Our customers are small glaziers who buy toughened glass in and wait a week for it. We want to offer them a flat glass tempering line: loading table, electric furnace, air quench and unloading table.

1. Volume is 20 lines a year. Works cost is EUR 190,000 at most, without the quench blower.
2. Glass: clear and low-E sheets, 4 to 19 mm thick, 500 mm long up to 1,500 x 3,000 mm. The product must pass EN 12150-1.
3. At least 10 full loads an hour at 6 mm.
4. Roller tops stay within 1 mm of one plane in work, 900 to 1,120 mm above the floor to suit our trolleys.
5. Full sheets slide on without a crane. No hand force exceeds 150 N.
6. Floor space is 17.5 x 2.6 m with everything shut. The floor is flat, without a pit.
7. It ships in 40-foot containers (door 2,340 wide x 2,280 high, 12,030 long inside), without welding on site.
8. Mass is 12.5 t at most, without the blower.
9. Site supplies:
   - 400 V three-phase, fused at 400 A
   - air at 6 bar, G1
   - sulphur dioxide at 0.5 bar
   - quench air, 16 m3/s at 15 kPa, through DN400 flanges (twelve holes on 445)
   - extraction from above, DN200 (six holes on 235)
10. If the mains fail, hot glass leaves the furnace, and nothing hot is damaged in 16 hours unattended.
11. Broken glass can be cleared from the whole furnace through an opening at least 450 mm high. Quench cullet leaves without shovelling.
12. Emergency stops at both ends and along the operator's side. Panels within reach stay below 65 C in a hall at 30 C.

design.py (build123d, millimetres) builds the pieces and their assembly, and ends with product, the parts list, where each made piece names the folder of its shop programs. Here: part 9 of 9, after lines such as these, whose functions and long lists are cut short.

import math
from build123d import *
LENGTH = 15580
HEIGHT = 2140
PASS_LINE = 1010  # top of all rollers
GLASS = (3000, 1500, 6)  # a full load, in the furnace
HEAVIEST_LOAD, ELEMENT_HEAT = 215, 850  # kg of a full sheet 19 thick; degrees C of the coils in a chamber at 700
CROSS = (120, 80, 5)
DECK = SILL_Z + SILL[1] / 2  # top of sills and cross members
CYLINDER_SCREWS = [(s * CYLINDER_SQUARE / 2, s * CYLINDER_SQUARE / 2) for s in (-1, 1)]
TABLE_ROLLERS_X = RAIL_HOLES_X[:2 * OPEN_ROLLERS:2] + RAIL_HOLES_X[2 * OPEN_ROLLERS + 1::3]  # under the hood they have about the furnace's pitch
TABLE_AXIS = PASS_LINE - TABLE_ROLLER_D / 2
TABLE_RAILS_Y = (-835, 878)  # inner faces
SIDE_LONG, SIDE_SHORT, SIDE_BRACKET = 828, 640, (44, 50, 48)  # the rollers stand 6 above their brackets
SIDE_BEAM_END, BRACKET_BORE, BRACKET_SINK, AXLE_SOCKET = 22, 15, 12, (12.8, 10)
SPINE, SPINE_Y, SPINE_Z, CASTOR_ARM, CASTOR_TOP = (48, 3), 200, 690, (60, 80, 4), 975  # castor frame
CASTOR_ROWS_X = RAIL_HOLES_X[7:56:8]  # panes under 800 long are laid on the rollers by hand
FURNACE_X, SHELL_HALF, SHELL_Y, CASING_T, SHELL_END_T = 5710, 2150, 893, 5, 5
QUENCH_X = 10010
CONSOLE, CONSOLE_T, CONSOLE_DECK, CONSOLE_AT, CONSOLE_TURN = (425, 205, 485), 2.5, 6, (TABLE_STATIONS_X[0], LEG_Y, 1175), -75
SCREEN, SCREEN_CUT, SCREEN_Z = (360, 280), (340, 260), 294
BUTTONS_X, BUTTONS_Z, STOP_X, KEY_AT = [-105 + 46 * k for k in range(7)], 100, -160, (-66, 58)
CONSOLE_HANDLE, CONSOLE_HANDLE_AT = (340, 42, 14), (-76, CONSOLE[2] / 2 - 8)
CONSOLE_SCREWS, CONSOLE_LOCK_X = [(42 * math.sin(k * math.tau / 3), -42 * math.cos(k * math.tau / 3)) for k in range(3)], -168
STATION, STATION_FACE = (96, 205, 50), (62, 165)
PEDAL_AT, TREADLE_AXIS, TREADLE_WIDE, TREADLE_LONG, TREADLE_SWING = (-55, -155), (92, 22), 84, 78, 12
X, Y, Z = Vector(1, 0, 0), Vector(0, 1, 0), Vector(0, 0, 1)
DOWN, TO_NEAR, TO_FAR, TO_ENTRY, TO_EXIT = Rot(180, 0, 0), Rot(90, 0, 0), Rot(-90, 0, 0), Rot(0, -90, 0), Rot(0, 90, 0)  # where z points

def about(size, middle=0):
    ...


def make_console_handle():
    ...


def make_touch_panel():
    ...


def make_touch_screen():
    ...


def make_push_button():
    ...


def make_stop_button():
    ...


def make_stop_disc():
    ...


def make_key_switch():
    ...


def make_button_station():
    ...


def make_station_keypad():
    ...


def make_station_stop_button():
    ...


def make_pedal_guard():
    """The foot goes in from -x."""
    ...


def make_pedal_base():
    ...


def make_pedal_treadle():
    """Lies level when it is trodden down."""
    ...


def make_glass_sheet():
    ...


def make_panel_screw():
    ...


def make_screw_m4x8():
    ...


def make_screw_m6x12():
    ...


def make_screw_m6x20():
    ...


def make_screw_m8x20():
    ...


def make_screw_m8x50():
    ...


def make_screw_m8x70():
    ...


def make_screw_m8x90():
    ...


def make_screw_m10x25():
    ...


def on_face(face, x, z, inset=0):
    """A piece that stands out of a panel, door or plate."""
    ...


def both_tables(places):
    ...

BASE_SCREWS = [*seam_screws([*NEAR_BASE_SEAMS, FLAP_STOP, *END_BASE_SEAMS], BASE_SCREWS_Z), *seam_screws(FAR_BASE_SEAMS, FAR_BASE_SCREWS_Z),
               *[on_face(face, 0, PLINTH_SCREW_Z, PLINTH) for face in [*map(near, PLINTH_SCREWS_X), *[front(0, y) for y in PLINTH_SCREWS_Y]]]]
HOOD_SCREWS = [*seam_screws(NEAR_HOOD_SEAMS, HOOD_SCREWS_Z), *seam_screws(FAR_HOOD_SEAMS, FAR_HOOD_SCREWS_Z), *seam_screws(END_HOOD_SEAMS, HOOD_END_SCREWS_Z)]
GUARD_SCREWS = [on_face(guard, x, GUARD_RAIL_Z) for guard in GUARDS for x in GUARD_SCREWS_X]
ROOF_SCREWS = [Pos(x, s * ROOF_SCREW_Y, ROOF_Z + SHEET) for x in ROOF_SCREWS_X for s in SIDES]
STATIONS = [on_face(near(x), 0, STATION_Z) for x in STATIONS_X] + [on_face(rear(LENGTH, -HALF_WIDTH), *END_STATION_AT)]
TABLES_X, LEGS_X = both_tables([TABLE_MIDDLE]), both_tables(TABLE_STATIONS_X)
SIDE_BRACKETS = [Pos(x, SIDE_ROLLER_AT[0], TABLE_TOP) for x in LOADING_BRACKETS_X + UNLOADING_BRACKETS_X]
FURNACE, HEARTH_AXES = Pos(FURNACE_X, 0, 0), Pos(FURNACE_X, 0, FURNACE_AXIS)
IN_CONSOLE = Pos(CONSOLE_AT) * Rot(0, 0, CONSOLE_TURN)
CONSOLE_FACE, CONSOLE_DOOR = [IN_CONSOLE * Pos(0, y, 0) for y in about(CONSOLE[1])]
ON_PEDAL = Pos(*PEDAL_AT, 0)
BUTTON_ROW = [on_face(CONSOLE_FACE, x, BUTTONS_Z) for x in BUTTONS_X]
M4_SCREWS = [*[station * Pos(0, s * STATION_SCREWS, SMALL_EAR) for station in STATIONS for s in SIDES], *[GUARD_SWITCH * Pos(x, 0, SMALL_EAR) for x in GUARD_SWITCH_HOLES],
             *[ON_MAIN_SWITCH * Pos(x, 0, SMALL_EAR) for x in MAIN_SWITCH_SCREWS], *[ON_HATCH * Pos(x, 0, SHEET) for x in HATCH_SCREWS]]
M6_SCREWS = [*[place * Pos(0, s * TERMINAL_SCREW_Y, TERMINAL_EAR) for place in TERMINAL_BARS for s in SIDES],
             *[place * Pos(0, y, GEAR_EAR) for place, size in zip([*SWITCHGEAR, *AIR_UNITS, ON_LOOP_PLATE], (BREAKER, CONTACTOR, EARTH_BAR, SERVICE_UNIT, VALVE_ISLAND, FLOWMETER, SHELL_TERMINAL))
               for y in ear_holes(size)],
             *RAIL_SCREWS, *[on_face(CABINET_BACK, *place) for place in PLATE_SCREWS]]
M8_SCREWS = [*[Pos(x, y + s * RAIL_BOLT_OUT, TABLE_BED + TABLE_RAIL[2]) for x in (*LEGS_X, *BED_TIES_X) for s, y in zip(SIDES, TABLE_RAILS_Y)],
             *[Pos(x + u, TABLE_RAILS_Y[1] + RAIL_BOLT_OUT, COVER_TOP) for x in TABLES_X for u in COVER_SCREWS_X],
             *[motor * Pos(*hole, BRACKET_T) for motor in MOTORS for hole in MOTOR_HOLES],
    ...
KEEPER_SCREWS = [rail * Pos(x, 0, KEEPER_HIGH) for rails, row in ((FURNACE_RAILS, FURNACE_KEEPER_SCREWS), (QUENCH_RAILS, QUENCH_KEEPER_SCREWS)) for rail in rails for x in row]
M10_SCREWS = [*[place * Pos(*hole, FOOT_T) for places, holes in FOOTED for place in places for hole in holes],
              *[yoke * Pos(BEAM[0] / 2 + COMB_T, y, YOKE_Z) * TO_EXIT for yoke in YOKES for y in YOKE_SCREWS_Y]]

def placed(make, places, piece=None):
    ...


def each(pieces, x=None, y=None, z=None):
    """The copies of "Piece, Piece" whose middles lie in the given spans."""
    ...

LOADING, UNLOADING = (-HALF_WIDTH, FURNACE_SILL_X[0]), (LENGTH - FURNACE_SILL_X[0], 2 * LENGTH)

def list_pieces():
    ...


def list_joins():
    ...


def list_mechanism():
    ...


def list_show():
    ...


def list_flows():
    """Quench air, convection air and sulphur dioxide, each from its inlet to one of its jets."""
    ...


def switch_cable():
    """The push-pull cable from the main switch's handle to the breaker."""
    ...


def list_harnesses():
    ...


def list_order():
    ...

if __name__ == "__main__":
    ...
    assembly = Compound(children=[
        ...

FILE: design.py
        *placed(make_console_handle, [IN_CONSOLE * Pos(CONSOLE[0] / 2, *CONSOLE_HANDLE_AT)]),  # Console handle
        *placed(make_touch_panel, [on_face(CONSOLE_FACE, 0, SCREEN_Z)]),  # Touch panel
        *placed(make_touch_screen, [on_face(CONSOLE_FACE, 0, SCREEN_Z)]),  # Touch screen
        *placed(make_push_button, BUTTON_ROW[:1], "Reset button"),  # Reset button
        *placed(make_push_button, BUTTON_ROW[1:3] + BUTTON_ROW[5:]),  # Push button
        *placed(make_push_button, BUTTON_ROW[3:4], "Cycle stop button"),  # Cycle stop button
        *placed(make_push_button, BUTTON_ROW[4:5], "Cycle start button"),  # Cycle start button
        *placed(make_stop_disc, [on_face(CONSOLE_FACE, STOP_X, BUTTONS_Z)]),  # Stop disc
        *placed(make_stop_button, [on_face(CONSOLE_FACE, STOP_X, BUTTONS_Z)]),  # Stop button
        *placed(make_key_switch, [on_face(CONSOLE_FACE, *KEY_AT)]),  # Key switch
        *placed(make_button_station, STATIONS),  # Button station
        *placed(make_station_keypad, [station * Pos(0, 0, STATION[2]) for station in STATIONS]),  # Station keypad
        *placed(make_station_stop_button, [station * Pos(0, 0, STATION[2]) for station in STATIONS]),  # Station stop button
        *placed(make_pedal_base, [ON_PEDAL]),  # Pedal base
        *placed(make_pedal_guard, [ON_PEDAL]),  # Pedal guard
        *placed(make_pedal_treadle, [ON_PEDAL * Pos(TREADLE_AXIS[0], 0, TREADLE_AXIS[1]) * Rot(0, TREADLE_SWING, 0)]),  # Pedal treadle
        *placed(make_glass_sheet, [FURNACE * Pos(0, 0, PASS_LINE)]),  # Glass sheet

        *placed(make_panel_screw, BASE_SCREWS, "Base screw"),  # Base screw
        *placed(make_panel_screw, HOOD_SCREWS + GUARD_SCREWS + ROOF_SCREWS, "Hood screw"),  # Hood screw
        *placed(make_screw_m4x8, M4_SCREWS, "Screw M4x8"),  # Screw M4x8
        *placed(make_screw_m6x12, M6_SCREWS, "Screw M6x12"),  # Screw M6x12
        *placed(make_screw_m6x20, [IN_CONSOLE * Pos(*place, CONSOLE_DECK) for place in CONSOLE_SCREWS], "Screw M6x20"),  # Screw M6x20
        *placed(make_screw_m8x20, M8_SCREWS, "Screw M8x20"),  # Screw M8x20
        *placed(make_screw_m8x50, [bracket * Pos(0, 0, SIDE_BRACKET[2] - BRACKET_SINK) for bracket in SIDE_BRACKETS], "Screw M8x50"),  # Screw M8x50
        *placed(make_screw_m8x70, KEEPER_SCREWS, "Screw M8x70"),  # Screw M8x70
        *placed(make_screw_m8x90, [Pos(x + u, v, DECK - CROSS[1]) * DOWN for x in LEGS_X for u, v in CYLINDER_SCREWS], "Screw M8x90"),  # Screw M8x90
        *placed(make_screw_m10x25, M10_SCREWS, "Screw M10x25"),  # Screw M10x25
    ])

    product = {
        "name": "Flat glass tempering line",
        "yearly": 20,
        "pieces": list_pieces(),
        "joins": list_joins(),
        **list_mechanism(),
        "slings": [[duct, "frame", "nozzle lift"] for duct in each("Flexible duct")],
        "tools": [{"on": castor, "at": [x, 0, CASTOR_TOP], "payload_kg": HEAVIEST_LOAD}
                  for x in both_tables(CASTOR_ROWS_X[3:4]) for castor in each("Ball castor", x=about(20, x))],
        "carries": [{"on": each(rollers, x=span), "newtons": round(9.81 * HEAVIEST_LOAD)}
                    for rollers, span in (("Table roller", LOADING), ("Ceramic roller", about(GLASS[0], FURNACE_X)), ("Quench roller", about(GLASS[0], QUENCH_X)))],
        "cables": [switch_cable()],
        "harnesses": list_harnesses(),
        "order": list_order(),
        "show": list_show(),
        "spec": {
            "size": [LENGTH, None, HEIGHT],
            "grams": 11_000_000,
            "volts": 400, "watts": 246_000,
            "hot": {copy: ELEMENT_HEAT for copy in each("Heater coil, Heater tube")},
            "flows": list_flows(),
            "mates": [["Air service unit-1", "G1 port"], ["Console shell-1", "22 hole", list(BUTTON_ROW[3].position), list(BUTTON_ROW[3].z_axis.direction)],
                      ["Roller rail-1", "roller frame", [TABLE_ROLLERS_X[1], TABLE_RAILS_Y[0], TABLE_AXIS], list(Y)],
                      ["Motor sprocket-1", "keyed hub 25"], ["Quench roller-1", "shaft seat 6008"]],
        },
    }
